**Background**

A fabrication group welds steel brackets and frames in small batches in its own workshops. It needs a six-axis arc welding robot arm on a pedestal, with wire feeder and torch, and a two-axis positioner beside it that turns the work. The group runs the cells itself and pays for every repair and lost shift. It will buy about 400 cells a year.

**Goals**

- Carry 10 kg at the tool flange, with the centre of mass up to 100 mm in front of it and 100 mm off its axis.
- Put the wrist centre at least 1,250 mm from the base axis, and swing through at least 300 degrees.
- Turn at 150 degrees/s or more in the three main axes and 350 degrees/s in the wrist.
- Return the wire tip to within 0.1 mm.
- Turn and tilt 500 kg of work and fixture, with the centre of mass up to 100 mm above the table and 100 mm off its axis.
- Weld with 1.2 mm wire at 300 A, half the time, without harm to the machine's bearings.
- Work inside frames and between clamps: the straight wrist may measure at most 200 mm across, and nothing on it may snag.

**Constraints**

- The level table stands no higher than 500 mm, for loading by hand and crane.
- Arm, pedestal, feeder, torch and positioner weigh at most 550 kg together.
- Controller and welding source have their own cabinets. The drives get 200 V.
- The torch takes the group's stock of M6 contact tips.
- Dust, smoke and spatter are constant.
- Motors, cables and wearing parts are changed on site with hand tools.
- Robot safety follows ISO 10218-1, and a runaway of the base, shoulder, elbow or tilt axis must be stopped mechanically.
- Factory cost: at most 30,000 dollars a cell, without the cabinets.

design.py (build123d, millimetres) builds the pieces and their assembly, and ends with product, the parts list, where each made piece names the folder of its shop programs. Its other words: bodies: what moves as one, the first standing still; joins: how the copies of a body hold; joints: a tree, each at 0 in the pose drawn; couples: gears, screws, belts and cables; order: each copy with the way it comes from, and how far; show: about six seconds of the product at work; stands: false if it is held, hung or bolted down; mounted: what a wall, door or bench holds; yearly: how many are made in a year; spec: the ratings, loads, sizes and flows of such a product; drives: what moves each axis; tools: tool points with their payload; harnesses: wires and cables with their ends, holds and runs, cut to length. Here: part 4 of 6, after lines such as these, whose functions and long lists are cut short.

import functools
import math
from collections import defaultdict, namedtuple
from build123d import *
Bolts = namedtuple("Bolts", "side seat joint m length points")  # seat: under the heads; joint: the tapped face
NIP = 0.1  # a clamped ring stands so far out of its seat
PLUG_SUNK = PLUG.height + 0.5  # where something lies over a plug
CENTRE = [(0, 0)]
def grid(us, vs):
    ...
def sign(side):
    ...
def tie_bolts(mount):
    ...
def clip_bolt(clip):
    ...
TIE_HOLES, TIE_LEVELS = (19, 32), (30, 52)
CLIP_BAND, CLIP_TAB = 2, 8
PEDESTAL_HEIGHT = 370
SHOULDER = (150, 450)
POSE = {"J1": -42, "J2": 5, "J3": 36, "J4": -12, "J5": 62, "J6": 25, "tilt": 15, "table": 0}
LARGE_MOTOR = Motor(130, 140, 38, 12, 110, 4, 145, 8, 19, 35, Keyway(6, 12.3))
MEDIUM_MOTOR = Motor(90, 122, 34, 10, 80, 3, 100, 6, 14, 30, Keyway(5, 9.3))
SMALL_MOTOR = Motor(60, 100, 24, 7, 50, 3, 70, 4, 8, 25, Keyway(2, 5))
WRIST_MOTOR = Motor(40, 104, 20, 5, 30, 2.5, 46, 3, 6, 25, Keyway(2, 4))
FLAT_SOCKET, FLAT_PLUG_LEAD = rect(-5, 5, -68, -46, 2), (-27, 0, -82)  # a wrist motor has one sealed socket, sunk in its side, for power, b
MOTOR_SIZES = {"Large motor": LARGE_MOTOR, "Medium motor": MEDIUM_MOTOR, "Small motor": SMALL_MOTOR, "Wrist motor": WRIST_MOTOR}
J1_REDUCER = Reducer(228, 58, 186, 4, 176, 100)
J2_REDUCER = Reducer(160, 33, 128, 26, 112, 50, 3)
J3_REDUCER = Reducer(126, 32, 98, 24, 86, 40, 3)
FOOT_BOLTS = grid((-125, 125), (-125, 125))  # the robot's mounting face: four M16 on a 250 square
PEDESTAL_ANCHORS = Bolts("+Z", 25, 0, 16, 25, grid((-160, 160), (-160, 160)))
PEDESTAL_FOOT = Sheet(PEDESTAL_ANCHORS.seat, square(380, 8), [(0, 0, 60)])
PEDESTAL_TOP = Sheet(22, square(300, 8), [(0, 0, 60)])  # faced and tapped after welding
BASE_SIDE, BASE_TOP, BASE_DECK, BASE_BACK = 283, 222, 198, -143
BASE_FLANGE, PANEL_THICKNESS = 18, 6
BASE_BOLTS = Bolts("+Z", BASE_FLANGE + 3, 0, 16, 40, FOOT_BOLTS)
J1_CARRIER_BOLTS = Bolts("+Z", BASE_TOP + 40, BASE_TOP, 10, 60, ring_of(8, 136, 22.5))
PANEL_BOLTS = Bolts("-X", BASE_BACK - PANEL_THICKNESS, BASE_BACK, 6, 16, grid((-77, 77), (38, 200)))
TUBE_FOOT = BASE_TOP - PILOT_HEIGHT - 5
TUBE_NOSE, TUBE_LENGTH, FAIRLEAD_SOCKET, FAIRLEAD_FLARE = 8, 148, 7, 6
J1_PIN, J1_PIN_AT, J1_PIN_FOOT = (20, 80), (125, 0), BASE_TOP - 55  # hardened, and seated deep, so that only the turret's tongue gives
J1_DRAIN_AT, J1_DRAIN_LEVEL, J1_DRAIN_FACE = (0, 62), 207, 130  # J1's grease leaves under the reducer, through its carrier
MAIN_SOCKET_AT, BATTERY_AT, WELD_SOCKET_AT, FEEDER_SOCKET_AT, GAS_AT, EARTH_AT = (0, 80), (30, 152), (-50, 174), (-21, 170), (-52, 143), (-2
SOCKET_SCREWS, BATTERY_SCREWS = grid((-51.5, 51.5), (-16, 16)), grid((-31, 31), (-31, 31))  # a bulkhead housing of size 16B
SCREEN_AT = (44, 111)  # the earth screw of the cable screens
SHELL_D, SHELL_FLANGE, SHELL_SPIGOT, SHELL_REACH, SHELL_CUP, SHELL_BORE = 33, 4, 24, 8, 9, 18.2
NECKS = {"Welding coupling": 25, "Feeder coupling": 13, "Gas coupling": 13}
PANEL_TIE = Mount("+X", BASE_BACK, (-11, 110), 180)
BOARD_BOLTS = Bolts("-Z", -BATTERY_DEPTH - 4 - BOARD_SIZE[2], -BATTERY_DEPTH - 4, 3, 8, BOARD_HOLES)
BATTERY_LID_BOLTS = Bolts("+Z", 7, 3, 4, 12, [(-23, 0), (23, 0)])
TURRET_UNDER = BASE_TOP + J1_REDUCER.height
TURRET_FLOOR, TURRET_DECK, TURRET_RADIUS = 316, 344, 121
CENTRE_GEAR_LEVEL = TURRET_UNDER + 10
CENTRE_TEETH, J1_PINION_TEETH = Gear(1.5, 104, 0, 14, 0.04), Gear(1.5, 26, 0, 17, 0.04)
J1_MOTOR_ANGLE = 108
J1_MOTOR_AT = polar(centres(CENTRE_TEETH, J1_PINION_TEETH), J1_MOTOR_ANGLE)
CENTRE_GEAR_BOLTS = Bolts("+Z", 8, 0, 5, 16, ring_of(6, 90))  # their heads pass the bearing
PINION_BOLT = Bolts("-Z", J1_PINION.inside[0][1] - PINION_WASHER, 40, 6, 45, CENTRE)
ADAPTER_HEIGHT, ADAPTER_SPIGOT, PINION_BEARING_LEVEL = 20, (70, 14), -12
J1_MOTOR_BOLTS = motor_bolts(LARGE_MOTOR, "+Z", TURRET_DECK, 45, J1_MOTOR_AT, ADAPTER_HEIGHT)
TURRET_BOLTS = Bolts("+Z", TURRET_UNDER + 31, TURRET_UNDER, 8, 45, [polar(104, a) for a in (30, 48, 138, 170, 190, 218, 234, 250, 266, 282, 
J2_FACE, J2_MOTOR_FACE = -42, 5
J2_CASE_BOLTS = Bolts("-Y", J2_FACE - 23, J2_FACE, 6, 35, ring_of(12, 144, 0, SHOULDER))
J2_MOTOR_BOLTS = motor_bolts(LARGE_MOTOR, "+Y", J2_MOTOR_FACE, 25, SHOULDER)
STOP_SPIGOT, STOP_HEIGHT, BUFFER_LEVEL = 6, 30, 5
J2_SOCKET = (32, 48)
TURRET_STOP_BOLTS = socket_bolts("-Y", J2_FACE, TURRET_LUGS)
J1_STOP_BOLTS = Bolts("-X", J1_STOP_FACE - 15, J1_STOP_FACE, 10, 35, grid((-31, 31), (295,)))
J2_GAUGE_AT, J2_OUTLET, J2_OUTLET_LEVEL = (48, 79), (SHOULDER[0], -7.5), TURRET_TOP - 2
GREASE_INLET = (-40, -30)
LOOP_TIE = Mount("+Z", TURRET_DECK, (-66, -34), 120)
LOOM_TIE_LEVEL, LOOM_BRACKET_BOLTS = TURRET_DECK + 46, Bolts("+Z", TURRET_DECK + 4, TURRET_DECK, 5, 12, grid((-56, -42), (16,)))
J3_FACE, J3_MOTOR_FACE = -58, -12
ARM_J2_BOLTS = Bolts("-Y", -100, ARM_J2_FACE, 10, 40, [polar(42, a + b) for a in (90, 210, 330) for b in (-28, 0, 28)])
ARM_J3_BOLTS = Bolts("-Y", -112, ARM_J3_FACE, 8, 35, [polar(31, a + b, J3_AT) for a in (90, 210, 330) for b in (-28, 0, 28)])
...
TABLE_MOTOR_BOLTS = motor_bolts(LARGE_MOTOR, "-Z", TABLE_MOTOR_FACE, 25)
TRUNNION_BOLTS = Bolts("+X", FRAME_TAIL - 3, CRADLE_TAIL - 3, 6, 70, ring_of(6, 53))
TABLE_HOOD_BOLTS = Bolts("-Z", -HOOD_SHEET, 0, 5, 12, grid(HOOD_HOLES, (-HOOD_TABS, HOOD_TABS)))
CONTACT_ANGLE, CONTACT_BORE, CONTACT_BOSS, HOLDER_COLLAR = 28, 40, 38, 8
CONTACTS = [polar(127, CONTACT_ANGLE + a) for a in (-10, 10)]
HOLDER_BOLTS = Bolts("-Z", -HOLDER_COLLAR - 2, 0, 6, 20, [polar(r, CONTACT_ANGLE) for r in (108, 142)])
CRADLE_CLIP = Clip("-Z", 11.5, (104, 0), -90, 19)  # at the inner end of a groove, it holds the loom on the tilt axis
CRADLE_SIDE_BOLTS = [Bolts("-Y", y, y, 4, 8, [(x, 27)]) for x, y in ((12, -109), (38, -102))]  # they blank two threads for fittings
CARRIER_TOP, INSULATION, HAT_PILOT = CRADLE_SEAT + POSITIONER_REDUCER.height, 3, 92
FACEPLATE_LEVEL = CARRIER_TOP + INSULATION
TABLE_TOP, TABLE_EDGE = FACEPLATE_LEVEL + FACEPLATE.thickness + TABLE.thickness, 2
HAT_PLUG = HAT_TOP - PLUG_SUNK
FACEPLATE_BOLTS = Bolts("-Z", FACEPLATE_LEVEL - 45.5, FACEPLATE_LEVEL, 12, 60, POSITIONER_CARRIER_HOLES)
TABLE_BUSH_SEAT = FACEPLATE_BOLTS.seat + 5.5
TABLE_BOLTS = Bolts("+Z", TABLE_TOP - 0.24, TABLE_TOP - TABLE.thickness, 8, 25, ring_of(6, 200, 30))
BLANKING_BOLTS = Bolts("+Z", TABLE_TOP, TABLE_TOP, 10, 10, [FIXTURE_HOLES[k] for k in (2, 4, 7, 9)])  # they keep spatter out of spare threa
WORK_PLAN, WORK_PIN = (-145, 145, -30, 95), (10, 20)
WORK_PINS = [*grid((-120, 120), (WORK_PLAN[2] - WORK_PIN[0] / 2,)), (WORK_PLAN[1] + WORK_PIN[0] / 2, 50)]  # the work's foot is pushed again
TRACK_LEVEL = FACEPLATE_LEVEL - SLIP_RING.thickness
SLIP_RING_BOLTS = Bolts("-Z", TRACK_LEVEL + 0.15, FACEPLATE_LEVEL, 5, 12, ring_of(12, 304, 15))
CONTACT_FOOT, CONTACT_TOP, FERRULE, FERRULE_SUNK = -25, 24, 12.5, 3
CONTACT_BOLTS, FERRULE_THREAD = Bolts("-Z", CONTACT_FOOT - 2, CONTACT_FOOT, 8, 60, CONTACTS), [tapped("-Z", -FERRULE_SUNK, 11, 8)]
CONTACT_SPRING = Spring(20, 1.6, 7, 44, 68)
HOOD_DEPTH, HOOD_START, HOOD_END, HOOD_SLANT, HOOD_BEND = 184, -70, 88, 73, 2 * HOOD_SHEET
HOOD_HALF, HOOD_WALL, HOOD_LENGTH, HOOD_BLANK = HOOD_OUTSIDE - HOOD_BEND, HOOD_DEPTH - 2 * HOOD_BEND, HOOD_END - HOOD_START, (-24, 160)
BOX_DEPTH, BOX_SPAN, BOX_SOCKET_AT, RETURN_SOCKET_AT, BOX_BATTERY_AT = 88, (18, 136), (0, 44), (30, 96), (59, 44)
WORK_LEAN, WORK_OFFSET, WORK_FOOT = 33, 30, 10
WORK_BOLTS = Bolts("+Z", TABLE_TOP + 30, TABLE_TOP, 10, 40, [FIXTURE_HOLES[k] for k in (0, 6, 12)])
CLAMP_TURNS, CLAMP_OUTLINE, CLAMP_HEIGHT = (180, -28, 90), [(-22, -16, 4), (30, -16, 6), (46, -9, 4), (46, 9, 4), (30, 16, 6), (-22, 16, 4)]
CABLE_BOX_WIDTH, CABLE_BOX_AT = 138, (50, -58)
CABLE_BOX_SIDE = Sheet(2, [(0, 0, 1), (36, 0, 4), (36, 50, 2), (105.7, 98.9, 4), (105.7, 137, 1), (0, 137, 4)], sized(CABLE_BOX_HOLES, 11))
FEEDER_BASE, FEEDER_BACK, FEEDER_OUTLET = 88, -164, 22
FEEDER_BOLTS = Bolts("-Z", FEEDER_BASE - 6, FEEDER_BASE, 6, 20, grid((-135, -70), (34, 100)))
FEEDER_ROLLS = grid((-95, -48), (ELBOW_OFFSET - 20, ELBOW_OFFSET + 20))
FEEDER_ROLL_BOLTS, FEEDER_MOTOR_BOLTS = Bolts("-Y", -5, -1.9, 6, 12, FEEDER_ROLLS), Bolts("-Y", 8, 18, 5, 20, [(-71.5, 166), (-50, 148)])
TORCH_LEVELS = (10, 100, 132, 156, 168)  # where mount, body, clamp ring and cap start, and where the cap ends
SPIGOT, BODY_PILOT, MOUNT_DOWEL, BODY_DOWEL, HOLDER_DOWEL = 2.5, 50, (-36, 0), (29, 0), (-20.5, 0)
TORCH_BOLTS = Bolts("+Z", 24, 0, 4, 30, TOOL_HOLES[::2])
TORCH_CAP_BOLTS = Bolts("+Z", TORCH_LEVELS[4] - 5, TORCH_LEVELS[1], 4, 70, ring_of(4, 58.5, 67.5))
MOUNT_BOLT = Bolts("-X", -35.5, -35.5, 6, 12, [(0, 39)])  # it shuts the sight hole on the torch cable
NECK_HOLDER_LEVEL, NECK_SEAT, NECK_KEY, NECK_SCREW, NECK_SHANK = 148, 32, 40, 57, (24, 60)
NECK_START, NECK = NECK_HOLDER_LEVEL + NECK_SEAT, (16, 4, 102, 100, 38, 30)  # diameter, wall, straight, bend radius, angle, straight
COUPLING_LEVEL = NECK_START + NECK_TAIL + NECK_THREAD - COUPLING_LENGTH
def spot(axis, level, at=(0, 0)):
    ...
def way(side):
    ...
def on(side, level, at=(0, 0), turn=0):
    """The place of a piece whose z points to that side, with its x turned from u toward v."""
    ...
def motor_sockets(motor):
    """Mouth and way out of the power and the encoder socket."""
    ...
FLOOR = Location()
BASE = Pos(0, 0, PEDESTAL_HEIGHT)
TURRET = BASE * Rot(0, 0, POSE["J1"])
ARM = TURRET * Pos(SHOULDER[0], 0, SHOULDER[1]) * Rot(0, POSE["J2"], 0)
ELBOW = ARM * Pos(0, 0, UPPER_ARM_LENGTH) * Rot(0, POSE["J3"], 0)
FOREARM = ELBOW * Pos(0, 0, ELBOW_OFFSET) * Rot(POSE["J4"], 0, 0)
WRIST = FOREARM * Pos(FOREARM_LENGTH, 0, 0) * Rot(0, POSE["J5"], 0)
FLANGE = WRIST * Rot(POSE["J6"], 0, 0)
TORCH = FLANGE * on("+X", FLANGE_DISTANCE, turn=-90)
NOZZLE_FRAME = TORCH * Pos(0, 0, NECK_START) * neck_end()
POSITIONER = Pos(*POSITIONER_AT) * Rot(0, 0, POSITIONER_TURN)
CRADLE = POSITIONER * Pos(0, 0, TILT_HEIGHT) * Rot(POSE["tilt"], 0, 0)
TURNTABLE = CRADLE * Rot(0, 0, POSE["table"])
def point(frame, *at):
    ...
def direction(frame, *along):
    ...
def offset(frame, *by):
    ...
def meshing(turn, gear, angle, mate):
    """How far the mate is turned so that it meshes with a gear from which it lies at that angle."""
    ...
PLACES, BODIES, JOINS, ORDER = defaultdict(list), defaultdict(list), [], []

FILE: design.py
class Fitter:
    """Fits pieces in one frame, to one body, as steps of one list."""

    def __init__(self, frame, body, steps=ORDER):
        self.frame, self.body, self.steps = frame, body, steps

    def at(self, place=Location(), body=None):
        return Fitter(self.frame * place, body or self.body, self.steps)

    def bench(self):
        return Fitter(self.frame, self.body, [])

    def copy(self, name, place, body=None):
        PLACES[name].append(self.frame * place)
        BODIES[body or self.body].append(f"{name}-{len(PLACES[name])}")
        return BODIES[body or self.body][-1]

    def step(self, copies, side, travel):
        self.steps.append({"put": copies, **({"from": direction(self.frame, *way(side)), "travel": travel} if side else {})})
        return copies

    def put(self, name, places=Location(), side=None, travel=60, **joins):
        copies = [self.copy(name, place) for place in (places if isinstance(places, list) else [places])]
        JOINS.extend([copy, other, how] for how, other in joins.items() for copy in copies)
        return self.step(copies, side, travel)[0]

    def mount(self, name, bench, side, travel):
        self.steps.append({"group": name, "steps": bench.steps})
        self.step(["@" + name], side, travel)

    def screw(self, bolts, kind="Screw", travel=0):
        return self.put(f"{kind} M{bolts.m}x{bolts.length}", [on(bolts.side, bolts.seat, at) for at in bolts.points], bolts.side, travel or bolts.length + 2)

    def dowels(self, size, side, foot, points, keeper):
        """Pins of that diameter and length, pressed from that side down to a level."""
        self.put("Dowel {}x{}".format(*size), [on(side, foot, at) for at in points], side, size[1] + 5, press=keeper)

    def stops(self, name, bolts, sunk, buffer=None):
        post = self.put(name, [on(bolts.side, bolts.joint, at) for at in bolts.points], bolts.side, sunk + 14)
        self.screw(bolts)
        if buffer:
            self.put(buffer, on(bolts.side, bolts.joint, bolts.points[0]) * Pos(0, 0, sunk + BUFFER_LEVEL), bolts.side, 30, press=post)

    def ports(self, ports):
        for side in ("+Z", "-Z"):
            self.put("Small grease plug", [on(side, sign(side) * face, at) for face, _, at in ports], side, 15)

    def tie_bracket(self, mount):
        HOLDERS[mount] = self.put("Tie bracket", on(*mount), mount.side, 80), self.frame * on(*mount)
        self.screw(tie_bolts(mount), travel=80)

    def clip(self, clip):
        HOLDERS[clip] = self.put(f"Cable clip {clip.bore}", on(*clip[:4]), clip.side, 60), self.frame * on(*clip[:4])
        self.screw(clip_bolt(clip), travel=60)

    def coupling(self, name, m, wall):
        self.put(name, side="+Z", travel=30)
        self.put(f"Lock nut M{m}", on("-Z", -wall), "-Z", 20)

    def welding_coupling(self, wall):
        self.put("Coupling outer shell", side="+Z", travel=30)
        self.put("Welding coupling", up(SHELL_FLANGE), "+Z", 40)
        self.put("Coupling inner shell", on("-Z", -wall), "-Z", 25)
        self.put("Lock nut M18", on("-Z", -wall - SHELL_CUP), "-Z", 20)

    def bearing(self, name, place, outer_body, inner_body, side, travel, housing=None, shaft=None):
        """Housing and shaft are named where a ring is pressed; other rings are clamped, or float."""
        outer, inner = self.step([self.copy(name + " outer ring", place, outer_body), self.copy(name + " inner ring", place, inner_body)], side, travel)
        JOINS.extend([ring, other, "press"] for ring, other in ((outer, housing), (inner, shaft)) if other)

    def motor(self, name, place, joint, turn=0, travel=60):
        here = self.at(place)
        MOTORS[joint] = (here.frame, *here.step([here.copy(name + " stator", Location()), here.copy(name + " rotor", Rot(0, 0, turn), joint + " rotor"),
                                                 here.copy(name + " brake", Location()), here.copy(name + " encoder", Location())], "-Z" if self.steps else None, travel))

    def reducer(self, name, place, joint, case_body, carrier_body, side="+Z"):
        here = self.at(place)
        REDUCERS[joint] = here.step([here.copy(name + " case", Location(), case_body), here.copy(name + " carrier", Rot(0, 0, CARRIER_TURN[joint]), carrier_body),
                                     here.copy(name + " input gear", Location(), joint + " rotor")], side, 105)


MOTORS, REDUCERS, HOLDERS = {}, {}, {}
CARRIER_TURN = {"J2": -POSE["J2"], "J3": POSE["J3"], "tilt": POSE["tilt"], "table": POSE["table"]}


def up(z, at=(0, 0)):
    return on("+Z", z, at)


def fit_connectors(panel, wall):
    """The heavy-duty socket and its plug, on a panel whose outside is z = 0."""
    socket = panel.put("Main socket", side="+Z")
    panel.screw(Bolts("+Z", 4, 0, 4, 12, SOCKET_SCREWS))
    if wall < 3:
        panel.put("Nut M4", [on("-Z", -wall, at) for at in SOCKET_SCREWS], "-Z", 12)
    panel.put("Main plug", side="+Z", travel=30, clamp=socket)


def fit_battery(panel, wall):
    panel.put("Battery box", side="+Z", travel=70)
    panel.screw(Bolts("+Z", 3, 0, 4, 10, BATTERY_SCREWS))
    if wall < 3:
        panel.put("Nut M4", [on("-Z", -wall, at) for at in BATTERY_SCREWS], "-Z", 12)
    panel.put("Cell", [up(-47.3, at) for at in grid((-9, 9), (-9, 9))], "+Z")
    panel.put("Battery lid", side="+Z", travel=20)
    panel.screw(BATTERY_LID_BOLTS)
    panel.put("Backup board", on("-Z", BOARD_BOLTS.joint), "-Z", 20)
    panel.screw(BOARD_BOLTS)


def connector_panel():
    panel = Fitter(BASE, "base").bench()
    panel.put("Connector panel", on("+X", PANEL_BOLTS.seat))
    fit_connectors(panel.at(on("-X", PANEL_BOLTS.seat, MAIN_SOCKET_AT)), PANEL_THICKNESS)
    fit_battery(panel.at(on("-X", PANEL_BOLTS.seat, BATTERY_AT)), PANEL_THICKNESS)
    for name, at, m in (("Feeder coupling", FEEDER_SOCKET_AT, 14), ("Gas coupling", GAS_AT, 12)):
        panel.at(on("-X", PANEL_BOLTS.seat, at)).coupling(name, m, PANEL_THICKNESS)
    panel.at(on("-X", PANEL_BOLTS.seat, WELD_SOCKET_AT)).welding_coupling(PANEL_THICKNESS)
    panel.tie_bracket(PANEL_TIE)
    for at in (SCREEN_AT, EARTH_AT):
        HOLDERS[at] = panel.screw(Bolts("+X", BASE_BACK + 1, BASE_BACK, 5, 10, [at])), BASE
    return panel


def fit_base():
    floor, base = Fitter(FLOOR, "base"), Fitter(BASE, "base")
    foot = floor.put("Pedestal foot")
    column = floor.put("Pedestal tube", up(PEDESTAL_FOOT.thickness), "+Z", weld=foot)  # fillet welds all round
    floor.put("Pedestal top", up(PEDESTAL_HEIGHT - PEDESTAL_TOP.thickness), "+Z", weld=column)
    floor.screw(PEDESTAL_ANCHORS, "Anchor")
    base.put("Base", side="+Z")
    base.put("Washer M16", [up(BASE_FLANGE, at) for at in FOOT_BOLTS], "+Z", 10)
    base.screw(BASE_BOLTS)
    base.put("J1 stop pin", up(J1_PIN_FOOT, J1_PIN_AT), "+Z", 85, press="Base-1")
    base.put("Grease plug", on("+Y", J1_DRAIN_FACE, (J1_DRAIN_AT[0], J1_DRAIN_LEVEL)), "+Y", 15)
    base.put("O-ring 72", up(TUBE_FOOT), "+Z", 20)
    duct = base.bench()
    duct.put("Fairlead", on("-Z", TUBE_FOOT - TUBE_NOSE + FAIRLEAD_SOCKET), "-Z", 20, glue=duct.put("Cable tube", up(TUBE_FOOT - TUBE_NOSE)))
    base.mount("cable tube", duct, "+Z", 60)
    REDUCERS["J1"] = base.step([base.copy("J1 reducer case", up(BASE_TOP) * Rot(0, 0, POSE["J1"]), "turret"), base.copy("J1 reducer carrier", up(BASE_TOP)),
                                base.copy("J1 reducer input sleeve", up(BASE_TOP) * Rot(0, 0, POSE["J1"]), "centre gear")], "+Z", 140)
    base.screw(J1_CARRIER_BOLTS)


def fit_turret():
    turret = Fitter(TURRET, "turret")
    gear = turret.at(up(CENTRE_GEAR_LEVEL), "centre gear")
    press = gear.bench()  # the gear lies on the press's table while its bearing goes on
    press.bearing("Centre gear bearing", up(18), "turret", "centre gear", "+Z", 20, shaft=press.put("Centre gear"))
    gear.mount("centre gear", press, "+Z", 70)
    gear.screw(CENTRE_GEAR_BOLTS, travel=40)
    turret.put("O-ring 182", up(TURRET_UNDER + J1_REDUCER.sunk), "+Z", 70)
    turret.put("Turret", side="+Z", travel=80)
    turret.screw(TURRET_BOLTS)
    turret.put("J1 stop", on("+X", J1_STOP_BOLTS.seat), "-X", 20)
    turret.screw(J1_STOP_BOLTS)
    turret.put("Seal 50x72", on("-Z", TURRET_DECK - 0.5), "+Z", 20, press="Turret-1")
    turret.at(body="base").put("Fairlead", up(TUBE_FOOT - TUBE_NOSE + TUBE_LENGTH - FAIRLEAD_SOCKET), "+Z", 20, glue="Cable tube-1")  # warmed, it comes off for a change of the seal
    drive = turret.bench()
    turn, face = meshing(0, CENTRE_TEETH, J1_MOTOR_ANGLE, J1_PINION_TEETH), TURRET_DECK + ADAPTER_HEIGHT
    drive.motor("Large motor", on("-Z", face, J1_MOTOR_AT, 180), "J1", 180 - turn)
    drive.put("O-ring 106", on("-Z", face - LARGE_MOTOR.spigot, J1_MOTOR_AT), "-Z")
    adapter = drive.bench()
    adapter.put("Motor adapter", up(TURRET_DECK, J1_MOTOR_AT))
    adapter.bearing("Pinion bearing", up(TURRET_DECK + PINION_BEARING_LEVEL, J1_MOTOR_AT), "turret", "J1 rotor", "+Z", 40, shaft="J1 pinion-1")
    pinion = drive.at(on("+Z", CENTRE_GEAR_LEVEL - 1, J1_MOTOR_AT, turn), "J1 rotor")
    Fitter(pinion.frame, pinion.body, adapter.steps).put("J1 pinion", side="-Z")  # with the inner ring on a mandrel
    drive.mount("motor adapter", adapter, "-Z", 60)
    pinion.put("End washer 6x25", up(PINION_BOLT.seat), "-Z", 15)
    pinion.screw(PINION_BOLT)
    turret.put("Grease plug", [up(TURRET_DECK, GREASE_INLET), up(J2_OUTLET_LEVEL, J2_OUTLET)], "+Z", 20)
    turret.put("O-ring 66", on("-Z", TURRET_DECK - ADAPTER_SPIGOT[1], J1_MOTOR_AT), "+Z", 30)
    turret.mount("J1 drive", drive, "+Z", 80)
    turret.screw(J1_MOTOR_BOLTS)
    turret.put("O-ring 124", on("+Y", J2_FACE + J2_REDUCER.sunk, SHOULDER), "-Y")
    turret.reducer("J2 reducer", on("-Y", J2_FACE, SHOULDER), "J2", "turret", "upper arm")
    turret.screw(J2_CASE_BOLTS)
    turret.put("O-ring 106", on("-Y", J2_MOTOR_FACE - LARGE_MOTOR.spigot, SHOULDER), "+Y", 40)
    turret.motor("Large motor", on("-Y", J2_MOTOR_FACE, SHOULDER, -90), "J2", 90)
    turret.screw(J2_MOTOR_BOLTS)
    turret.stops("J2 stop", TURRET_STOP_BOLTS, J2_SOCKET[1])
    turret.put("Loom bracket", up(TURRET_DECK), "+Z", 80)
    turret.screw(LOOM_BRACKET_BOLTS, travel=80)
    turret.tie_bracket(LOOP_TIE)


def fit_upper_arm():
    arm = Fitter(ARM, "upper arm")
    beam = arm.bench()
    beam.put("Upper arm")
    beam.stops("J2 stop", ARM_J2_STOP, J2_SOCKET[1], "J2 buffer")
    beam.stops("Stop", ARM_J3_STOP, STOP_SPIGOT)
    beam.put("Grease plug", [on("-Y", bolts.seat, at) for at, _, bolts, _ in ARM_HUBS], "-Y", 20)
    beam.screw(TRANSPORT_BOLTS)
    arm.mount("upper arm", beam, "-Y", 40)
    arm.screw(ARM_J2_BOLTS, "Hub screw")


def fit_j4_gears(elbow):
    slow_turn = meshing(POSE["J4"], J4_TEETH, J4_ANGLES[0], J4_SLOW_TEETH)
    fast_turn = meshing(slow_turn, J4_WHEEL_TEETH, J4_ANGLES[1], J4_FAST_TEETH)
    train = elbow.bench()
    shafts = [train.at(on("+X", ELBOW_FLOOR - 5, at, turn), name) for name, at, turn in (("J4 fast shaft", J4_FAST_AT, fast_turn), ("J4 slow shaft", J4_SLOW_AT, slow_turn))]
    # Wheel and bearings are pressed on each shaft at the bench. The two go in together, in mesh; their outer rings slide into housing and head.
    for shaft, level, front, (width, length, floor, start) in zip(shafts, J4_WHEEL_LEVELS, ("Bearing 6800", "Bearing 6900"), J4_KEYS):
        bench = shaft.bench()
        spindle = bench.put(shaft.body)
        bench.put(f"Key {width}", Pos(floor, 0, start), "+X", 10)
        bench.put(shaft.body.replace("shaft", "wheel"), up(level), "-Z", 35, press=spindle)
        if shaft is shafts[0]:
            bench.put("Shim 10x13", up(5), "-Z", 15)
        bench.bearing("Bearing 6800", up(0), "elbow", shaft.body, "-Z", 15, shaft=spindle)
        bench.bearing(front, up(ELBOW_FRONT - ELBOW_FLOOR + 5), "elbow", shaft.body, "+Z", 15, shaft=spindle)
        train.at(Rot(J4_ANGLES[1], 0, 0)).mount(shaft.body, bench, "-Y" if train.steps else None, 60)
    elbow.mount("J4 shafts", train, "+X", 70)
    split = Fitter(FOREARM * on("+X", ELBOW_BACK), "forearm").bench()
    gear = split.put("J4 gear")
    split.put("Scissor spring", [Rot(0, 0, a) * on("+Y", -SPRING_HALF, (SPRING_RADIUS, J4_TEETH.end)) for a in SPRING_ANGLES], "+Z", 25)
    split.put("Scissor ring", up(J4_TEETH.end + SCISSOR_PLAY / 2 - FACE_STOCK), "+Z", 25)
    split.put("Scissor collar", up(SCISSOR_STEP), "+Z", 25, press=gear)
    elbow.mount("split gear", split, "+X", 70)
    drive = elbow.bench()
    turn = meshing(fast_turn, J4_WHEEL_TEETH, J4_ANGLES[2], J4_MOTOR_TEETH)
    drive.motor("Small motor", on("+X", ELBOW_BACK, J4_MOTOR_AT), "J4", turn)
    drive.at(body="J4 rotor").put("J4 motor pinion", on("+X", ELBOW_FLOOR + 1, J4_MOTOR_AT, turn), "+X", 20, glue=MOTORS["J4"][2])  # keyed, with retaining compound
    elbow.put("O-ring 46", on("+X", ELBOW_BACK + SMALL_MOTOR.spigot, J4_MOTOR_AT), "-X", 20)
    elbow.mount("J4 drive", drive, "-X", 40)
    elbow.screw(J4_MOTOR_BOLTS)


def fit_elbow():
    elbow = Fitter(ELBOW, "elbow").bench()
    elbow.put("Elbow housing")
    elbow.put("Seal 90x110", on("+X", ELBOW_BACK + 0.5, J4_AT), "-X", 20, press="Elbow housing-1")
    fit_j4_gears(elbow)
    head = elbow.bench()
    head.put("Gear head")
    head.bearing("J4 bearing", on("+X", J4_BEARING_LEVEL, J4_AT), "elbow", "forearm", "-X", 40)
    head.put("J4 clamp ring", on("+X", J4_CLAMP_BOLTS.seat, J4_AT), "-X", 20)
    head.screw(J4_CLAMP_BOLTS)
    head.put("Seal 90x110", on("-X", HEAD_NOSE - 0.5, J4_AT), "+X", 20, press="Gear head-1")
    head.put("Grease plug", [on("+X", OIL_PLUG_LEVEL, at) for at in OIL_PLUGS], "+X", 50)
    elbow.put("Dowel", [on("+X", ELBOW_FRONT - 13, at) for at in HEAD_DOWELS], "+X", 20, press="Elbow housing-1")
    elbow.mount("gear head", head, "+X", 40)
    elbow.screw(HEAD_BOLTS)
    elbow.put("O-ring 94", on("+Y", J3_FACE + J3_REDUCER.sunk), "-Y")
    elbow.reducer("J3 reducer", on("-Y", J3_FACE), "J3", "elbow", "upper arm")
    elbow.screw(J3_CASE_BOLTS)
    elbow.stops("Stop", ELBOW_STOP_BOLT, STOP_SPIGOT, "Stop buffer")
    elbow.put("Grease plug", on("-X", J3_OUTLET_LEVEL, J3_OUTLET), "-X", 20)
    elbow.put("O-ring 76", on("-Y", J3_MOTOR_FACE - MEDIUM_MOTOR.spigot), "+Y", 20)
    elbow.motor("Medium motor", on("-Y", J3_MOTOR_FACE, turn=90), "J3", -90)
    elbow.screw(J3_MOTOR_BOLTS)
    elbow.tie_bracket(BORE_TIE)
    arm = Fitter(ARM, "upper arm")
    arm.mount("elbow", elbow, "+Y", 40)
    arm.screw(ARM_J3_BOLTS, "Hub screw")
    forearm = Fitter(FOREARM, "forearm")
    forearm.put("J4 spindle", on("+X", SPINDLE_NOSE - J4_SPINDLE.outside[-1][1]), "+X")
    forearm.put("Forearm", side="+X", travel=20)
    forearm.screw(FOREARM_BOLTS)
    forearm.put("Tie post", on(*FOREARM_POST), "-Z", glue="Forearm-1")  # with retaining compound


J6_PINION_TURN = meshing(POSE["J6"], J6_TEETH, 180, J6_PINION_TEETH) % (360 / J6_PINION_TEETH.teeth)
CROSS_SHAFT_TURN = 9 - J6_PINION_TURN


def wrist_head():
    head = Fitter(WRIST, "wrist").bench()
    casting = head.put("Wrist head")
    for level in (MITRE_WALL + 1, RING_FLOOR - 11):
        head.put("Needle bearing", on("+X", level, J6_PINION_AT), "+X", press=casting)
    head.put("Seal 50x58", on("+X", RING_BACK + 0.5), "+X", 20, press=casting)
    pinion = head.at(on("+X", 0, J6_PINION_AT, J6_PINION_TURN), "J6 pinion")
    pinion.put("Thrust washer", up(RING_FLOOR), "+Z", 15)
    for name, level in (("Thrust washer", MITRE_HEEL), ("Mitre gear", 0)):  # laid in their pocket, for the pinion to pass through
        gear = head.step([pinion.copy(name, up(level))], "-Y", 35)[0]
    shaft = pinion.put("J6 pinion", up(MITRE_TOE), "+Z", 70, glue=gear)  # pinned, with retaining compound
    pinion.put("Spring pin", on("+X", -8, (0, MITRE_PIN)), "-X", 25, press=shaft)
    head.dowels((3, 16), "+X", RING_FRONT - 8, J6_DOWELS, casting)
    flange = Fitter(FLANGE, "flange", head.steps)
    flange.put("J6 gear", on("+X", RING_BACK), "+X", 25)
    head.put("Head cover", on("+X", RING_FRONT - HEAD_COVER_FACES[0]), "+X", 20)
    head.bearing("J6 bearing", on("+X", J6_BEARING_LEVEL), "wrist", "flange", "+X", 15)
    housing = head.put("J6 housing", on("+X", J6_BEARING_LEVEL + NIP), "+X", 20)
    head.screw(J6_HOUSING_BOLTS)
    head.put("Seal 65x73", on("-X", J6_BEARING_LEVEL + 15), "+X", 15, press=housing)
    flange.put("Tool flange", on("+X", FLANGE_BOLTS.joint, turn=-90), "+X", 20)
    flange.screw(FLANGE_BOLTS)
    head.ports(HEAD_PORTS)
    return head

def fit_wrist():
    forearm = Fitter(FOREARM, "forearm")
    beam = forearm.bench()
    casting = beam.put("Side beam")
    beam.bearing("J5 bearing", on("-Y", J5_BEARING_LEVELS[0], J5_AT), "forearm", "wrist", "-Y", 50)
    beam.put("J5 clamp ring", on("-Y", J5_BEARING_LEVELS[1], J5_AT), "-Y", 40)
    beam.screw(J5_CLAMP_BOLTS, "Countersunk screw")
    beam.put("Seal 55x63", on("-Y", DRUM_INNER - 0.3, J5_AT), "+Y", 10, press=casting)
    wrist = Fitter(WRIST, "wrist", beam.steps)
    hub, across = wrist.bench(), on("-Y", HEAD_FACE, turn=CROSS_SHAFT_TURN)
    hub.dowels((5, 28), "+Y", HUB_BOLTS.seat, HUB_DOWELS, hub.put("J5 hub", on("-Y", HEAD_FACE)))
    spindle = hub.at(across, "cross shaft").bench()
    shaft = spindle.put("Cross shaft")
    spindle.put("Mitre gear", up(-MITRE_TOE), "-Z", 20, glue=shaft)  # pinned, with retaining compound
    spindle.put("Spring pin", on("+X", -8, (0, MITRE_PIN - MITRE_TOE)), "-X", 25, press=shaft)
    spindle.put("Shim 10x16", up(MITRE_HEEL - MITRE_TOE), "+Z", 35)
    spindle.bearing("Bearing 7000", up(CROSS_BEARINGS[0]), "wrist", "cross shaft", "+Z", 35, shaft=shaft)
    hub.mount("cross shaft", spindle, "+Y", 50)
    cross = hub.at(across, "cross shaft")
    cross.put("Cross spacer", up(CROSS_BEARINGS[0] + 8 - FACE_STOCK), "+Z", 30)
    cross.bearing("Bearing 7900", up(CROSS_BEARINGS[1]), "wrist", "cross shaft", "+Z", 25, shaft=shaft)
    wrist.mount("J5 hub", hub, "+Y", 50)
    wrist.mount("wrist head", wrist_head(), "+Y", 30)
    wrist.put("Shim 50x56", on("-Y", J5_BEARING_LEVELS[1]), "-Y", 40)
    wrist.put("J5 hypoid ring", on("-Y", J5_RING_LEVEL), "-Y", 40)
    wrist.screw(HUB_BOLTS)
    cross, end = wrist.at(across, "cross shaft"), J6_RING_LEVEL + J6_RING_WIDTH
    cross.put("Shim 10x13", up(J6_RING_LEVEL - SHIM), "+Z", 25)
    cross.put("Key 3", Pos(CROSS_KEY[0], 0, CROSS_KEY[1]))
    cross.steps[-1]["path"] = [offset(cross.frame, 3, 0, 0), offset(cross.frame, 0, 0, 25)]
    cross.put("J6 hypoid ring", up(J6_RING_LEVEL), "+Z", 25, glue=shaft)  # keyed, with retaining compound
    cross.put("Washer 3x12", up(end), "+Z", 15)
    cross.screw(Bolts("+Z", end + END_WASHER, CROSS_SHAFT_END, *END_SCREW, CENTRE))
    beam.put("Pinion needle bearing", [on("+X", SHAFT_BEARINGS[1], at) for at in WRIST_SHAFTS], "-X", 120, press=casting)  # against the shoulder, with retaining compound
    for joint, at in zip(("J5", "J6"), WRIST_SHAFTS):
        bench = beam.at(on("+X", WRIST_WHEEL_LEVEL, at), joint + " shaft").bench()
        shaft = bench.put(joint + " hypoid pinion")
        bench.put("Shim 10x13", up(SHAFT_BEARINGS[0] + SHAFT_BEARING_WIDTH - WRIST_WHEEL_LEVEL), "-Z", 35)
        bench.bearing("Locating bearing", up(SHAFT_BEARINGS[0] - WRIST_WHEEL_LEVEL), "forearm", bench.body, "-Z", 35, shaft=shaft)
        beam.mount(joint + " shaft", bench, "-X", 160)
    beam.put("Keeper", on("+X", SHAFT_BEARINGS[0] - KEEPER.thickness), "-X", 30)
    beam.screw(KEEPER_BOLTS, "Countersunk screw", travel=35)
    for joint, at in zip(("J5", "J6"), WRIST_SHAFTS):
        shaft = beam.at(on("+X", WRIST_WHEEL_LEVEL, at), joint + " shaft")
        shaft.put("Wrist wheel", side="-Z", travel=30)
        shaft.put("Washer 3x12", up(-END_WASHER), "-Z", 15)
        shaft.screw(Bolts("-Z", -END_WASHER, 0, *END_SCREW, CENTRE), travel=20)
    beam.put("Dowel", [on("+X", FOREARM_END - 8, at) for at in BEAM_DOWELS], "-X", 15, press=casting)
    beam.put("Motor plate", side="-X", travel=25)
    for joint, at, bolts, hand in zip(("J5", "J6"), WRIST_MOTORS, WRIST_MOTOR_BOLTS, (1, -1)):
        drive, turn = beam.bench(), meshing(0, WRIST_WHEEL_TEETH, hand * WRIST_MOTOR_ANGLE, WRIST_PINION_TEETH)
        drive.motor("Wrist motor", on("+X", FOREARM_END, at), joint, turn)
        drive.at(body=joint + " rotor").put("Wrist pinion", on("+X", WRIST_WHEEL_LEVEL - 1, at, turn), "+X", 20, glue=MOTORS[joint][2])  # keyed, with retaining compound
        beam.mount(joint + " drive", drive, "-X", 35)
        beam.screw(bolts)
    forearm.mount("wrist unit", beam, "+X", 140)
    forearm.screw(BEAM_BOLTS)
    ORDER[-1] = {"put": [forearm.screw(BEAM_OUTER_BOLT)], "path": [offset(FOREARM, -BEAM_OUTER_BOLT.length - 2, 0, 0), offset(FOREARM, 0, -40, 0)]}
    forearm.put("Wrist cover", side="-Y", travel=20)
    forearm.screw(WRIST_COVER_BOLTS)
    forearm.put("Grease plug", [on("-Y", WRIST_COVER_FACE, at) for at in WRIST_PLUGS], "-Y", 15)
    forearm.ports(BEAM_PORTS)
    forearm.screw(FOREARM_TOP_BOLTS)


def fit_welding_gear():
    elbow = Fitter(ELBOW, "elbow")
    elbow.put("Feeder bracket", up(FEEDER_BOLTS.seat), "-X", 30)
    elbow.screw(FEEDER_BRACKET_BOLTS)
    feeder = elbow.bench()
    housing, _ = feeder.step([feeder.copy("Feeder " + name, Location()) for name in ("housing", "motor")], None, 0)
    feeder.put("Feeder window", side="+Y", travel=20, glue=housing)
    feeder.put("Feeder drive", side="-Y", travel=20)
    feeder.screw(FEEDER_MOTOR_BOLTS, travel=80)
    for at in FEEDER_ROLLS:
        feeder.put("Feeder roll", on("+Y", 0, at), "-Y", 60)
    feeder.screw(FEEDER_ROLL_BOLTS, travel=60)
    elbow.mount("feeder", feeder, "+Z", 60)
    elbow.screw(FEEDER_BOLTS)


def swan_neck():
    neck = Fitter(TORCH, "flange").bench()
    holder = neck.put("Neck holder", up(NECK_HOLDER_LEVEL))
    neck.dowels((4, 10), "-X", -10.2, [(0, NECK_HOLDER_LEVEL + NECK_KEY)], holder)
    neck.put("Torch cap", up(TORCH_LEVELS[3]), "+Z", 100)
    neck.step([neck.copy(name, up(NECK_START)) for name in ("Torch neck", "Neck insulation", "Neck jacket")], "+Z", 130)
    neck.put("Set screw M6x6", on("-X", -NECK_SHANK[0] / 2 - 6, (0, NECK_HOLDER_LEVEL + NECK_SCREW)), "-X", 12)
    tip = Fitter(NOZZLE_FRAME, "flange", neck.steps)
    tip.put("Tip holder", up(-10), "+Z", 20)
    tip.put("Contact tip", up(22), "+Z", 15)
    JOINS.append([*tip.step([tip.copy(name, up(-16)) for name in ("Nozzle", "Nozzle insert")], "+Z", 70), "crimp"])
    neck.put("Neck liner", up(NECK_START))
    neck.steps[-1]["in_place"] = "threaded"
    neck.put("Cable coupling", up(COUPLING_LEVEL), "-Z", 20)
    return neck


def fit_torch():
    torch = Fitter(TORCH, "flange")
    disc = torch.bench()
    insulator = disc.put("Torch insulator", up(-SPIGOT))
    disc.dowels((4, 10), "-Z", 5, [TOOL_DOWEL], insulator)
    disc.dowels((4, 10), "+Z", 5, [MOUNT_DOWEL], insulator)
    torch.mount("torch insulator", disc, "+Z", 20)
    mount = torch.put("Torch mount", up(TORCH_LEVELS[0]), "+Z", 20)
    torch.put("Insulating bush M4", [up(TORCH_BOLTS.seat - 2, at) for at in TORCH_BOLTS.points], "+Z", 95)
    torch.screw(TORCH_BOLTS, travel=110)
    torch.at(up(TORCH_LEVELS[0])).screw(MOUNT_BOLT)
    torch.dowels((4, 10), "+Z", TORCH_LEVELS[1] - 5, [BODY_DOWEL], mount)
    torch.put("Torch body", up(TORCH_LEVELS[1] - SPIGOT), "+Z", 20)
    ring = torch.bench()
    seat_ring = ring.put("Torch ring", up(TORCH_LEVELS[2]))
    ring.dowels((4, 10), "-Z", TORCH_LEVELS[2] + 5, [BODY_DOWEL], seat_ring)
    ring.dowels((3, 10), "+Z", NECK_HOLDER_LEVEL - 6, [HOLDER_DOWEL], seat_ring)
    torch.mount("torch ring", ring, "+Z", 30)
    torch.mount("torch neck", swan_neck(), "+Z", 65)
    for x, y in TORCH_CAP_BOLTS.points:  # each comes in from the side, under the neck
        torch.screw(TORCH_CAP_BOLTS._replace(points=[(x, y)]))
        ORDER[-1] = {"put": ORDER[-1]["put"], "path": [offset(TORCH, 0, 0, TORCH_CAP_BOLTS.length + 8), offset(TORCH, 4 * x, 4 * y, 0)]}


def fit_covers():
    arm, elbow, forearm = Fitter(ARM, "upper arm"), Fitter(ELBOW, "elbow"), Fitter(FOREARM, "forearm")
    box, inner = elbow.bench(), CABLE_BOX_BOLTS.seat
    tray = box.put("Cable box", Pos(spot("Y", inner, CABLE_BOX_AT)))
    box.put("Cable box foot", on("-Y", inner, CABLE_BOX_AT), "-Y", 20, weld=tray)
    box.put("Cable box side", on("-Y", inner + CABLE_BOX_WIDTH + CABLE_BOX_SIDE.thickness, CABLE_BOX_AT), "+Y", 20, weld=tray)
    elbow.mount("cable box", box, "+Y", 160)
    elbow.screw(CABLE_BOX_BOLTS, travel=170)
    # Both looms are wired to the panel on its bench, and are drawn up through the base as the panel goes on. Cover and clips follow them.
    base = Fitter(BASE, "base")
    base.mount("connector panel", connector_panel(), "-X", 180)
    base.screw(PANEL_BOLTS)
    arm.put("Cover post", [on("-Y", COVER_SEAT, at) for at in COVER_POSTS], "-Y", 20)
    cover = arm.bench()
    sheet = cover.put("Arm cover", on("+Y", ARM_COVER_BOLTS.seat, turn=180))
    cover.put("Weld nut M6", [on("+Y", clip.level + ARM_COVER.thickness, clip_bolt(clip).points[0]) for clip in COVER_CLIPS], "+Y", 15, weld=sheet)
    arm.mount("arm cover", cover, "-Y", 30)
    arm.screw(ARM_COVER_BOLTS)
    for fitter, clips in ((arm, COVER_CLIPS), (elbow, (WELD_CLIP, SERVO_CLIP))):
        for clip in clips:
            fitter.clip(clip)
    for joint, at in zip(("J5", "J6"), WRIST_MOTORS):
        HOLDERS[joint] = forearm.put("Wrist motor plug", on("+X", FOREARM_END, at), "-Y", 40, clamp=MOTORS[joint][1]), MOTORS[joint][0]
    cover = forearm.put("Forearm cover", on("-Y", FOREARM_COVER_BOLTS.joint), "-Y", 20)
    forearm.put("Blanking plug", on("-Y", FOREARM_COVER_BOLTS.seat, FOREARM_BLANK), "-Y", 10, snap=cover)
    forearm.screw(FOREARM_COVER_BOLTS)


def fit_hood(fitter, joint, place):
    here = fitter.at(place)
    hood = here.bench()
    shell = hood.put("Motor hood")
    hood.put("Hood cheek", on("-Y", HOOD_OUTSIDE, (HOOD_START, HOOD_BEND)), "+Y", 20, weld=shell)
    hood.put("Hood blanking plug", on("-Y", -HOOD_OUTSIDE, HOOD_BLANK), "-Y", 10, snap=shell)
    here.mount(joint + " hood", hood, "-Z", 200)


def cradle_unit():
    swing = Fitter(CRADLE, "cradle").bench()
    swing.put("Cradle")
    spindle = Fitter(TURNTABLE, "table").bench()
    spindle.put("Faceplate", up(FACEPLATE_LEVEL))
    spindle.put("Slip ring", up(TRACK_LEVEL), "-Z", 20)
    spindle.screw(SLIP_RING_BOLTS, "Countersunk screw")
    spindle.put("Table insulator", up(CARRIER_TOP), "-Z", 35)
    spindle.put("Long grease plug", up(CARRIER_TOP + HAT_PLUG), "+Z", 15)
    Fitter(CRADLE, "cradle", spindle.steps).reducer("Positioner reducer", up(CRADLE_SEAT), "table", "cradle", "table", "-Z")
    for name, level in (("Insulating bush M12", TABLE_BUSH_SEAT), ("Washer M12", TABLE_BUSH_SEAT - 3)):
        spindle.put(name, [on("-Z", level, at) for at in FACEPLATE_BOLTS.points], "-Z", 70)
    spindle.screw(FACEPLATE_BOLTS, travel=85)
    swing.put("O-ring 156", up(CRADLE_SEAT - 5.6), "+Z", 20)
    swing.mount("faceplate", spindle, "+Z", 40)
    swing.screw(TABLE_CASE_BOLTS, travel=70)
    swing.put("O-ring 106", up(TABLE_MOTOR_FACE + LARGE_MOTOR.spigot), "-Z", 130)
    swing.motor("Large motor", up(TABLE_MOTOR_FACE), "table", travel=70)
    swing.screw(TABLE_MOTOR_BOLTS, travel=200)
    for k, at in enumerate(CONTACTS, 1):
        unit = swing.bench()
        unit.put("Contact pin", up(CONTACT_FOOT, at), "+Z", 110, glue=unit.put("Contact holder", up(-HOLDER_COLLAR, at)))
        unit.put("Contact spring", up(CONTACT_TOP, at), "+Z", 80)
        unit.step([unit.copy("Brush", up(CONTACT_TOP + CONTACT_SPRING.fitted, at)), unit.copy("Brush shunt", up(CONTACT_TOP, at))], "+Z", 80)
        HOLDERS[at] = unit.screw(CONTACT_BOLTS._replace(points=[at])), CRADLE
        swing.mount(f"brush holder {k}", unit, "-Z", 110)
    swing.put("Washer 6x25", [on("-Z", -HOLDER_COLLAR, at) for at in HOLDER_BOLTS.points], "-Z", 40)
    swing.screw(HOLDER_BOLTS, travel=50)
    for bolt in CRADLE_SIDE_BOLTS:
        swing.screw(bolt)
    swing.clip(CRADLE_CLIP)
    swing.put("Grease plug", on("-Z", TABLE_MOTOR_FACE, TABLE_OUTLET), "-Z", 200)
    fit_hood(swing, "table", up(-HOOD_DEPTH))
    swing.screw(TABLE_HOOD_BOLTS)
    return swing


def fit_positioner():
    """It is built on trestles, as the duct's tube goes in from below before the frame is anchored."""
    floor = Fitter(POSITIONER, "base")
    frame = floor.bench()
    cradle, table = Fitter(CRADLE, "cradle", frame.steps), Fitter(TURNTABLE, "table", frame.steps)
    casting = frame.put("Positioner frame")
    post = frame.put("Tilt stop", on("-X", FRAME_TAIL, TILT_PIN_AT), "+X", 90, press=casting)
    frame.screw(DRAIN_BOLT)
    frame.put("Tilt buffer", on("+X", FRAME_TAIL - TILT_PIN[1], TILT_PIN_AT), "-X", 45, press=post)
    frame.reducer("Tilt reducer", on("+X", TILT_FACE, TILT_AT), "tilt", "base", "cradle", "-Z")
    frame.mount("cradle", cradle_unit(), None, 0)
    frame.steps[-1]["path"] = [offset(POSITIONER, 14, 0, 0), [0, 0, 340]]
    cradle.screw(CRADLE_BOLTS, travel=115)
    plate = frame.at(on("+X", FRAME_DRIVE, TILT_AT))
    plate.put("O-ring 156", up(DRIVE_PLATE.inside[1][1]), "-Z")
    plate.put("Drive plate", side="-Z")
    frame.screw(DRIVE_PLATE_BOLTS, travel=45)
    plate.put("Grease plug", [on("-Z", PLUG_SUNK, at) for at in TILT_PLUGS], "-Z", 15)
    frame.bearing("Tail bearing", on("-X", FRAME_TAIL, TILT_AT), "base", "cradle", "+X", 30, casting)
    cradle.put("Trunnion", on("+X", TRUNNION_BOLTS.joint), "+X", 70)
    cradle.screw(TRUNNION_BOLTS)
    cradle.put("Trunnion liner", on("+X", TRUNNION_BOLTS.joint), "+X", 75, glue="Trunnion-1")
    frame.put("O-ring 106", on("+X", TILT_MOTOR_FACE + LARGE_MOTOR.spigot, TILT_AT), "-X", 40)
    frame.motor("Large motor", on("+X", TILT_MOTOR_FACE, TILT_AT, -90), "tilt", 90)
    plate.screw(TILT_MOTOR_BOLTS, travel=200)
    table.put("Table", up(TABLE_BOLTS.joint), "+Z", 20)
    table.screw(TABLE_BOLTS, "Countersunk screw")
    table.dowels(WORK_PIN, "+Z", TABLE_TOP + WORK_FOOT - 1 - WORK_PIN[1], WORK_PINS, "Table-1")
    table.screw(BLANKING_BOLTS)
    frame.put("Eye bolt", [on("+Z", EYE_LEVEL, at, turn) for at, turn in zip(FRAME_EYES, (35, 115))], "+Z", 15)
    HOLDERS["frame screen"] = frame.screw(FRAME_SCREEN_BOLT), POSITIONER
    HOLDERS["frame earth"] = frame.screw(FRAME_EARTH_BOLT), POSITIONER
    frame.clip(TAIL_CLIP)
    duct = frame.bench()
    pipe = duct.put("Duct tube", on("+X", DUCT_TUBE_START, (0, DUCT_TUBE_LEVEL)))
    for clip, side in zip(DUCT_CLIPS, ("-X", "+X")):
        duct.put(f"Cable clip {clip.bore}", on(*clip[:4]), side, 30, clamp=pipe)
    frame.mount("duct tube", duct, "-Z", 60)
    HOLDERS["duct tube"] = [frame.screw(clip_bolt(clip), travel=60) for clip in DUCT_CLIPS][-1], POSITIONER
    box = frame.bench()
    box.put("Connector box", on("+X", FRAME_DRIVE - BOX_DEPTH))
    fit_connectors(box.at(on("-X", FRAME_DRIVE - BOX_DEPTH, BOX_SOCKET_AT)), 2)
    fit_battery(box.at(on("-Y", -HOOD_OUTSIDE, (FRAME_DRIVE - BOX_DEPTH + 4 + BOX_BATTERY_AT[1], BOX_SPAN[0] + BOX_BATTERY_AT[0]))), 2)
    box.at(on("-X", FRAME_DRIVE - BOX_DEPTH, RETURN_SOCKET_AT)).welding_coupling(2)
    frame.mount("connector box", box, "-X", 30)
    frame.screw(BOX_BOLTS, travel=100)
    fit_hood(frame, "tilt", on("+X", FRAME_DRIVE - HOOD_DEPTH, TILT_AT, -90))
    frame.screw(TILT_HOOD_BOLTS, travel=200)
    frame.put("Tail cover", side="+X", travel=40)
    frame.screw(TAIL_COVER_BOLTS)
    floor.mount("positioner", frame, "-Y", 200)
    floor.put("Washer M16", [up(FRAME_FOOT, at) for at in FRAME_ANCHORS.points], "+Z", 10)
    floor.screw(FRAME_ANCHORS, "Anchor")
    table = Fitter(TURNTABLE, "table")
    table.put("Workpiece", up(TABLE_TOP))
    table.steps[-1]["path"] = [offset(TURNTABLE, 0, 20, 0), offset(TURNTABLE, 0, 0, 12), offset(TURNTABLE, 0, 60, 0)]
    table.put("Work clamp", [on("+Z", TABLE_TOP, at, turn) for at, turn in zip(WORK_BOLTS.points, CLAMP_TURNS)], "+Z", 30)
    table.screw(WORK_BOLTS, travel=60)


fit_base()
fit_turret()
fit_upper_arm()
fit_elbow()
fit_wrist()
fit_welding_gear()
fit_torch()
fit_covers()
fit_positioner()

# ================================================================ wiring
# The controller and the welding source stand in cabinets of their own. Rails, all from those cabinets:
#   motor phases: 200 V PWM from the servo amplifiers, 9 A for each large motor, 5 A for J3, 2.5 A for each wrist axis; the stop buttons open their contactors
#   brakes: 90 V DC, 0.3 A each, from the amplifiers' brake outputs; they close when it fails
#   encoders: 5 V, 0.12 A each, a serial line to the servo card, and 6 V from four cells, through the backup board, which keeps their counts;
#     each of the three is a screened twisted pair, whose drain wire runs from a pin of the motor's plug to the screens' earth screw beside the main socket
#   feeder: 42 V, 3 A motor, 24 V gas valve and speed encoder, from the welding source
#   arc: 350 A at half duty (250 A without end), on cores side by side through feeder and torch, and back by table, slip ring and brushes
# The thick wires of J1 and J2 have thin insulation, which leaves the two looms room to turn in the J1 tube.
AXIS_WIRES = {"J1": ("AWG14 PTFE", 9), "J2": ("AWG14 PTFE", 9), "J3": ("AWG18", 5), "J4": ("AWG20", 2.5), "J5": ("AWG20", 2.5), "J6": ("AWG20", 2.5), "tilt": ("AWG14", 9), "table": ("AWG14", 9)}
# power and encoder plugs, all sealed; each wrist motor has one flat plug for both
MOTOR_PLUGS = {LARGE_MOTOR: ("M17 6", "M12 8"), MEDIUM_MOTOR: ("M17 6", "M12 8"), SMALL_MOTOR: ("M12 power 6", "M8 8")}
ENCODER_PAIR = {"kind": "2x0.14 screened twisted pair robot cable, thin wall, with drain wire", "d": 2.4}
WELD_AMPS, WELD_CLAMP = 250, {"amps": 350, "mm2": 70}
WELD_CABLE = {"kind": "120 mm2 silicone welding cable", "d": 17, "amps": WELD_AMPS}
FEEDER_NETS = [("FEED+", "AWG20 flex brown", 3), ("FEED-", "AWG20 flex blue", 3), ("VALVE+", "AWG24 flex grey", 0.3), ("VALVE-", "AWG24 flex violet", 0.3)]
SPEED_NETS = [("SPEED 5V", "red", 0.05), ("SPEED 0V", "black", 0.05), ("SPEED A", "white", 0.01), ("SPEED B", "yellow", 0.01)]
GAS_HOSE = {"kind": "blue PU gas hose", "d": 6}


def end(copy, by, frame, at, out, **more):
    return {"on": copy, "by": by, "at": point(frame, *at), "out": direction(frame, *out), **more}


def hold(frame, at, along, **by):
    return {**by, "at": point(frame, *at), "along": direction(frame, *along)}


def tied(mount, at, along, **more):
    copy, frame = HOLDERS[mount]
    return hold(frame, at, along, tie=copy, **more)


def clipped(clip):
    copy, frame = HOLDERS[clip]
    return hold(frame, (0, 0, clip.bore / 2 + CLIP_BAND), (0, 1, 0), by=copy, after=copy)


def led(frame, *points):
    return [point(frame, *at) for at in points]


def sleeved(*via):
    return {"via": list(via), "cover": "sleeve"}


def behind(name, number, by, **more):
    return end(f"{name}-{number}", by, PLACES[name][number - 1], (0, 0, -NECKS[name]), (0, 0, -1), **more)


def weld_cores(net, first, second, count=4, size="16 mm2 silicone", amps=WELD_AMPS):
    return [[net, first + ".1", second + ".1", size + " flex black", amps / count] for _ in range(count)]


def motor_ends(joint):
    """A motor's plugs, the power plug first, and the number of pins before the encoder's."""
    frame, stator, _, _, encoder = MOTORS[joint]
    size, keyed = MOTOR_SIZES[stator.split(" stator")[0]], "by length and label"
    if size == WRIST_MOTOR:
        plug = HOLDERS[joint][0]
        return {joint + " motor": end(stator, "heavy-duty 14", frame, FLAT_PLUG_LEAD, (0, 0, -1), drawn=plug, after=plug, amps=5, keyed=keyed)}, 6
    owners = (stator if size.square >= MEDIUM_MOTOR.square else encoder, encoder)
    return {f"{joint} {use}": end(owner, plug, frame, *socket, keyed=keyed) for use, owner, plug, socket in zip(("power", "encoder"), owners, MOTOR_PLUGS[size], motor_sockets(size))}, 0


def servo_wiring(joints, number):
    """Ends, wires and cables from a main socket and its backup board to those axes' motors. The pairs' jackets end just behind the socket."""
    ends = {"main": {**end(f"Main plug-{number}", "heavy-duty 72", PLACES["Main socket"][number - 1], (0, 0, -12), (0, 0, -1)), "drawn": f"Main socket-{number}", "fitted_in_place": True, "amps": 10},
            "backup": {"board": f"Backup board-{number}", "ref": "J2"}}
    wires = [["SENSE", "backup.7", "main.61", "AWG26 flex violet", 0.01], ["0V", "backup.8", "main.62", "AWG26 flex black", 0.01],
             ["PE", "main.63", "earth.1", "AWG14 flex green-yellow"], ["SCREEN", "main.64", "screens.1", "AWG22 flex green"]]
    cables = []
    for k, joint in enumerate(joints):
        plugs, before = motor_ends(joint)
        ends.update(plugs)
        (gauge, amps), power, signal = AXIS_WIRES[joint], list(plugs)[0], list(plugs)[-1]
        leads = [(net, f"{gauge} flex 600 V {colour}", amps * (net != "PE")) for net, colour in (("U", "red"), ("V", "white"), ("W", "black"), ("PE", "green-yellow"))]
        leads += [("BRAKE+", "AWG22 flex yellow", 0.3), ("BRAKE-", "AWG22 flex blue", 0.3)]
        wires += [[f"{joint} {net}", f"main.{10 * k + pin}", f"{power}.{pin}", *rest] for pin, (net, *rest) in enumerate(leads, 1)]
        # net, source, the encoder's pin, colour, amps
        for pair in ([(f"{joint} +5V", f"main.{10 * k + 7}", 1, "red", 0.12), (f"{joint} 0V", f"main.{10 * k + 8}", 2, "black", 0.12)],
                     [(f"{joint} DATA+", f"main.{10 * k + 9}", 4, "white", 0.02), (f"{joint} DATA-", f"main.{10 * k + 10}", 5, "brown", 0.02)],
                     [("BACKUP", f"backup.{k + 1}", 3, "orange", 0.01), ("0V", f"backup.{k + 9}", 6, "grey", 0.01)]):
            cores = list(enumerate([*pair, ("SCREEN", "screens.1", 8 if "DATA" in pair[0][0] else 7, "green", 0)], 3 * len(cables) + 1))
            wires += [[net, source, f"jackets.{n}", f"AWG26 flex {colour}", load] for n, (net, source, _, colour, load) in cores]
            cables.append({**ENCODER_PAIR, "from": "jackets", "to": signal, "cores": [[net, str(n), str(before + pin), colour, load] for n, (net, _, pin, colour, load) in cores]})
    return ends, wires, cables


def on_cover(z, off, **more):
    return hold(ARM, (0, ARM_COVER_BOLTS.seat + off, z), (0, 0, 1), tie="Arm cover-1", **more)

def arm_harness():
    ends, wires, cables = servo_wiring(("J1", "J2", "J3", "J4", "J5", "J6"), 1)
    on_bench = HOLDERS[EARTH_AT][0]
    ends["earth"] = end(on_bench, "ring M5", BASE, (BASE_BACK, *EARTH_AT), (0, 1, -0.4), row=[1, 0, 0])
    ends["screens"] = end(HOLDERS[SCREEN_AT][0], "ring M5", BASE, (BASE_BACK, *SCREEN_AT), (0, -1, 0), row=[1, 0, 0])
    ends["jackets"] = hold(BASE, (-114, 1, 95), (1, 0, 2), by="strip")
    for name in ("main", "backup", "earth", "screens"):
        ends[name]["after"] = on_bench
    for name in ("J4 power", "J4 encoder"):  # angled plugs, which keep the leads under the feeder
        ends[name]["exit"] = direction(ELBOW, 0, -1, 0)
    holds = {
        "panel": tied(PANEL_TIE, (-13, 0, TIE_LEVELS[1]), (0, 0, 1), after=on_bench),
        "tube": hold(TURRET, (1, 11.6, LOOM_TIE_LEVEL), (0, 0, 1), tie="Loom bracket-1"),
        "J1 fork": hold(TURRET, (-88, -20, 484), (-1, 0.3, 0.4), body="turret"),
        "J2 fork": hold(TURRET, (48, 74, 384), (0, 1, -0.4), body="turret"),
        "turret": tied(LOOP_TIE, (13, 0, TIE_LEVELS[1]), (-0.15, 1, -0.3)),
        **{name: on_cover(z, 11.7) for name, z in zip(("arm foot", "cover", "arm head"), COVER_TIES[::2])},
        "elbow": clipped(SERVO_CLIP),
        "rear": hold(ELBOW, (-102, 4, 76), (1, 0.2, 0), tie="Feeder bracket-1"),
        "J4 fork": hold(ELBOW, (-50, -76, 94), (-1, 0, -0.1), body="elbow"),
        "J3 fork": hold(ELBOW, (72, 62, 24), (1, 0.2, -0.1), body="elbow"),
        "bore": tied(BORE_TIE, (-6, 0, TIE_LEVELS[1]), (0, 0, -1)),
        "forearm": hold(FOREARM, (*FOREARM_POST.at, 0), (1, -0.25, 0), tie="Tie post-1"),
    }
    runs = [
        ["main", 29, "jackets", 30, "panel"], ["screens", 72, *led(BASE, (-132, 16, 100), (-128, 8, 86)), "jackets"], sleeved("earth", 95, "panel"),
        ["backup", 160, *led(BASE, (-50, 30, 130), (-85, 32, 96), (-116, 20, 88)), "jackets"],
        sleeved("panel", 440, *led(BASE, (-62, 6, 98), (-46, 14, 68), (-16, 20, 56), (8, 18, 96), (5, 10, 205), (8, 8, 340)), "tube"),  # a slack loop, which shares J1's twist
        sleeved("tube", 150, *led(TURRET, (-22, 6, 456)), "J1 fork"), sleeved("J1 fork", 60, "J1 power"), sleeved("J1 fork", 78, "J1 encoder"),
        sleeved("tube", 140, *led(TURRET, (12, 20, 428), (38, 42, 422)), "J2 fork"), sleeved("J2 fork", 72, "J2 power"), sleeved("J2 fork", 110, "J2 encoder"),
        sleeved("tube", 126, *led(TURRET, (-12, 8, 424), (-42, -8, 420)), "turret"),
        sleeved("turret", 560, *led(TURRET, (-104, -60, 372), (-84, -124, 340), (-44, -180, 322), (24, -196, 352), (92, -200, 426), (148, -201, 520)), "arm foot"),
        sleeved("arm foot", 176, "cover", 173, "arm head"),
        sleeved("arm head", 425, *led(ARM, (0, -200, 565), (14, -190, 590), (52, -170, 590), (105, -145, 574), (142, -116, 558), (152, -76, 572)), "elbow"),
        sleeved("elbow", 134, *led(ELBOW, (36, -64, 99), (-10, -70, 100)), "J4 fork"),
        sleeved("J4 fork", 78, "J4 power"), sleeved("J4 fork", 74, "J4 encoder"),
        sleeved("J4 fork", 180, *led(ELBOW, (-100, -64, 72), (-130, -36, 66), (-128, -8, 72)), "rear", 215, *led(ELBOW, (-10, 40, 64), (36, 54, 46)), "J3 fork"),
        sleeved("J3 fork", 85, "J3 power"), sleeved("J3 fork", 120, "J3 encoder"),
        sleeved("elbow", 218, *led(ELBOW, (40, -73, 102), (0, -78, 120), (-36, -64, 152)), "bore"),
        sleeved("bore", 376, *led(FOREARM, (50, -10, -21), (120, -21, -6), (180, -16, 12), (228, -34, 12), (285, -60, 4)), "forearm"),
        *(sleeved("forearm", 62, *led(FOREARM, (360, -85, z)), joint + " motor") for joint, z in (("J5", 10), ("J6", -10))),
    ]
    return {"name": "Arm", "after": "@connector panel", "ends": ends, "holds": holds, "runs": runs, "cables": cables, "wires": wires}


def welding_harness():
    """Arc current, gas and the feeder's control lines: a loom of their own, apart from the servo loom."""
    on_bench = HOLDERS[EARTH_AT][0]
    ends = {"current in": behind("Welding coupling", 1, "screw", after=on_bench, **WELD_CLAMP), "current": end("Feeder drive-1", "screw", ELBOW, (-60, -37, 147), (1, 0, 0), **WELD_CLAMP),
            "control in": behind("Feeder coupling", 1, "solder", after=on_bench, row=[0, 0, 1], pitch=1.5), "control": end("Feeder drive-1", "M17 8", ELBOW, (-60, -16, 147), (1, 0, 0)),
            "gas in": behind("Gas coupling", 1, "fitting", after=on_bench), "gas": end("Feeder drive-1", "fitting", ELBOW, (-82, -46, 147), (0, -1, 0))}
    wires = weld_cores("ARC+", "current in", "current") + [[net, f"control in.{pin}", f"control.{pin}", *rest] for pin, (net, *rest) in enumerate(FEEDER_NETS, 1)]
    cables = [{**GAS_HOSE, "from": "gas in", "to": "gas"}, {"kind": "4x0.14 screened twisted pair robot cable", "d": 3.6, "from": "control in", "to": "control",
                                                           "cores": [[net, str(pin), str(pin), *rest] for pin, (net, *rest) in enumerate(SPEED_NETS, 5)]}]
    holds = {
        "panel": tied(PANEL_TIE, (17, 0, TIE_LEVELS[1]), (0, 1, 0.3), after=on_bench),
        "tube": hold(TURRET, (0, -11.4, LOOM_TIE_LEVEL), (0, 0, 1), tie="Loom bracket-1"),
        "turret": tied(LOOP_TIE, (-11, 0, TIE_LEVELS[1]), (-0.15, 1, -0.5)),
        "arm foot": clipped(COVER_CLIPS[0]),
        **{name: on_cover(z, -11, after="@arm cover") for name, z in zip(("cover foot", "cover", "cover head"), COVER_TIES[1:])},
        "arm head": clipped(COVER_CLIPS[1]),
        "elbow": clipped(WELD_CLIP),
    }
    runs = [
        ["current in", 94, "panel"], ["control in", 85, "panel"], ["gas in", 72, "panel"],
        sleeved("panel", 495, *led(BASE, (-80, -32, 48), (-40, -32, 20), (0, -22, 56), (-3, -14, 140), (-5, -10, 205), (-8, -8, 340)), "tube"),
        sleeved("tube", 100, *led(TURRET, (-10, -16, 418), (-36, -30, 416)), "turret"),
        sleeved("turret", 500, *led(TURRET, (-62, -104, 366), (-42, -172, 344), (10, -218, 358), (84, -226, 424), (145, -226, 516)), "arm foot"),
        sleeved("arm foot", 100, "cover foot", 96, "cover", 96, "cover head", 96, "arm head"),
        sleeved("arm head", 480, *led(ARM, (-8, -224, 575), (10, -212, 608), (52, -190, 614), (110, -160, 598), (164, -124, 580), (178, -80, 592)), "elbow"),
        *(sleeved("elbow", length, *led(ELBOW, by), name) for name, length, by in (("current", 172, (16, -54, 136)), ("control", 135, (34, -48, 132)), ("gas", 215, (-50, -92, 138)))),
    ]
    return {"name": "Welding", "after": "@connector panel", "ends": ends, "holds": holds, "runs": runs, "cables": cables, "wires": wires}


def torch_harness():
    ends = {"feeder": end("Feeder drive-1", "screw", ELBOW, (FEEDER_OUTLET, *J4_AT), (1, 0, 0), fitted_in_place=True, **WELD_CLAMP),
            "torch": end("Cable coupling-1", "lead", TORCH, (0, 0, COUPLING_LEVEL), (0, 0, -1), **WELD_CLAMP)}
    route = [*led(FOREARM, (180, 0, 0), (270, 6, -14), (360, 6, -16), (450, 6, 20), (540, 2, 58), (610, 0, 44)), *led(WRIST, (20, 0, 0), (100, 0, 0))]
    return {"name": "Torch cable", "after": "@torch neck", "ends": ends, "runs": [sleeved("feeder", 865, *route, "torch")], "wires": weld_cores("ARC+", "feeder", "torch"),
            "cables": [{"kind": f"flex hose for {use}", "d": 7, "from": "feeder", "to": "torch"} for use in ("shielding gas", "the welding wire")]}
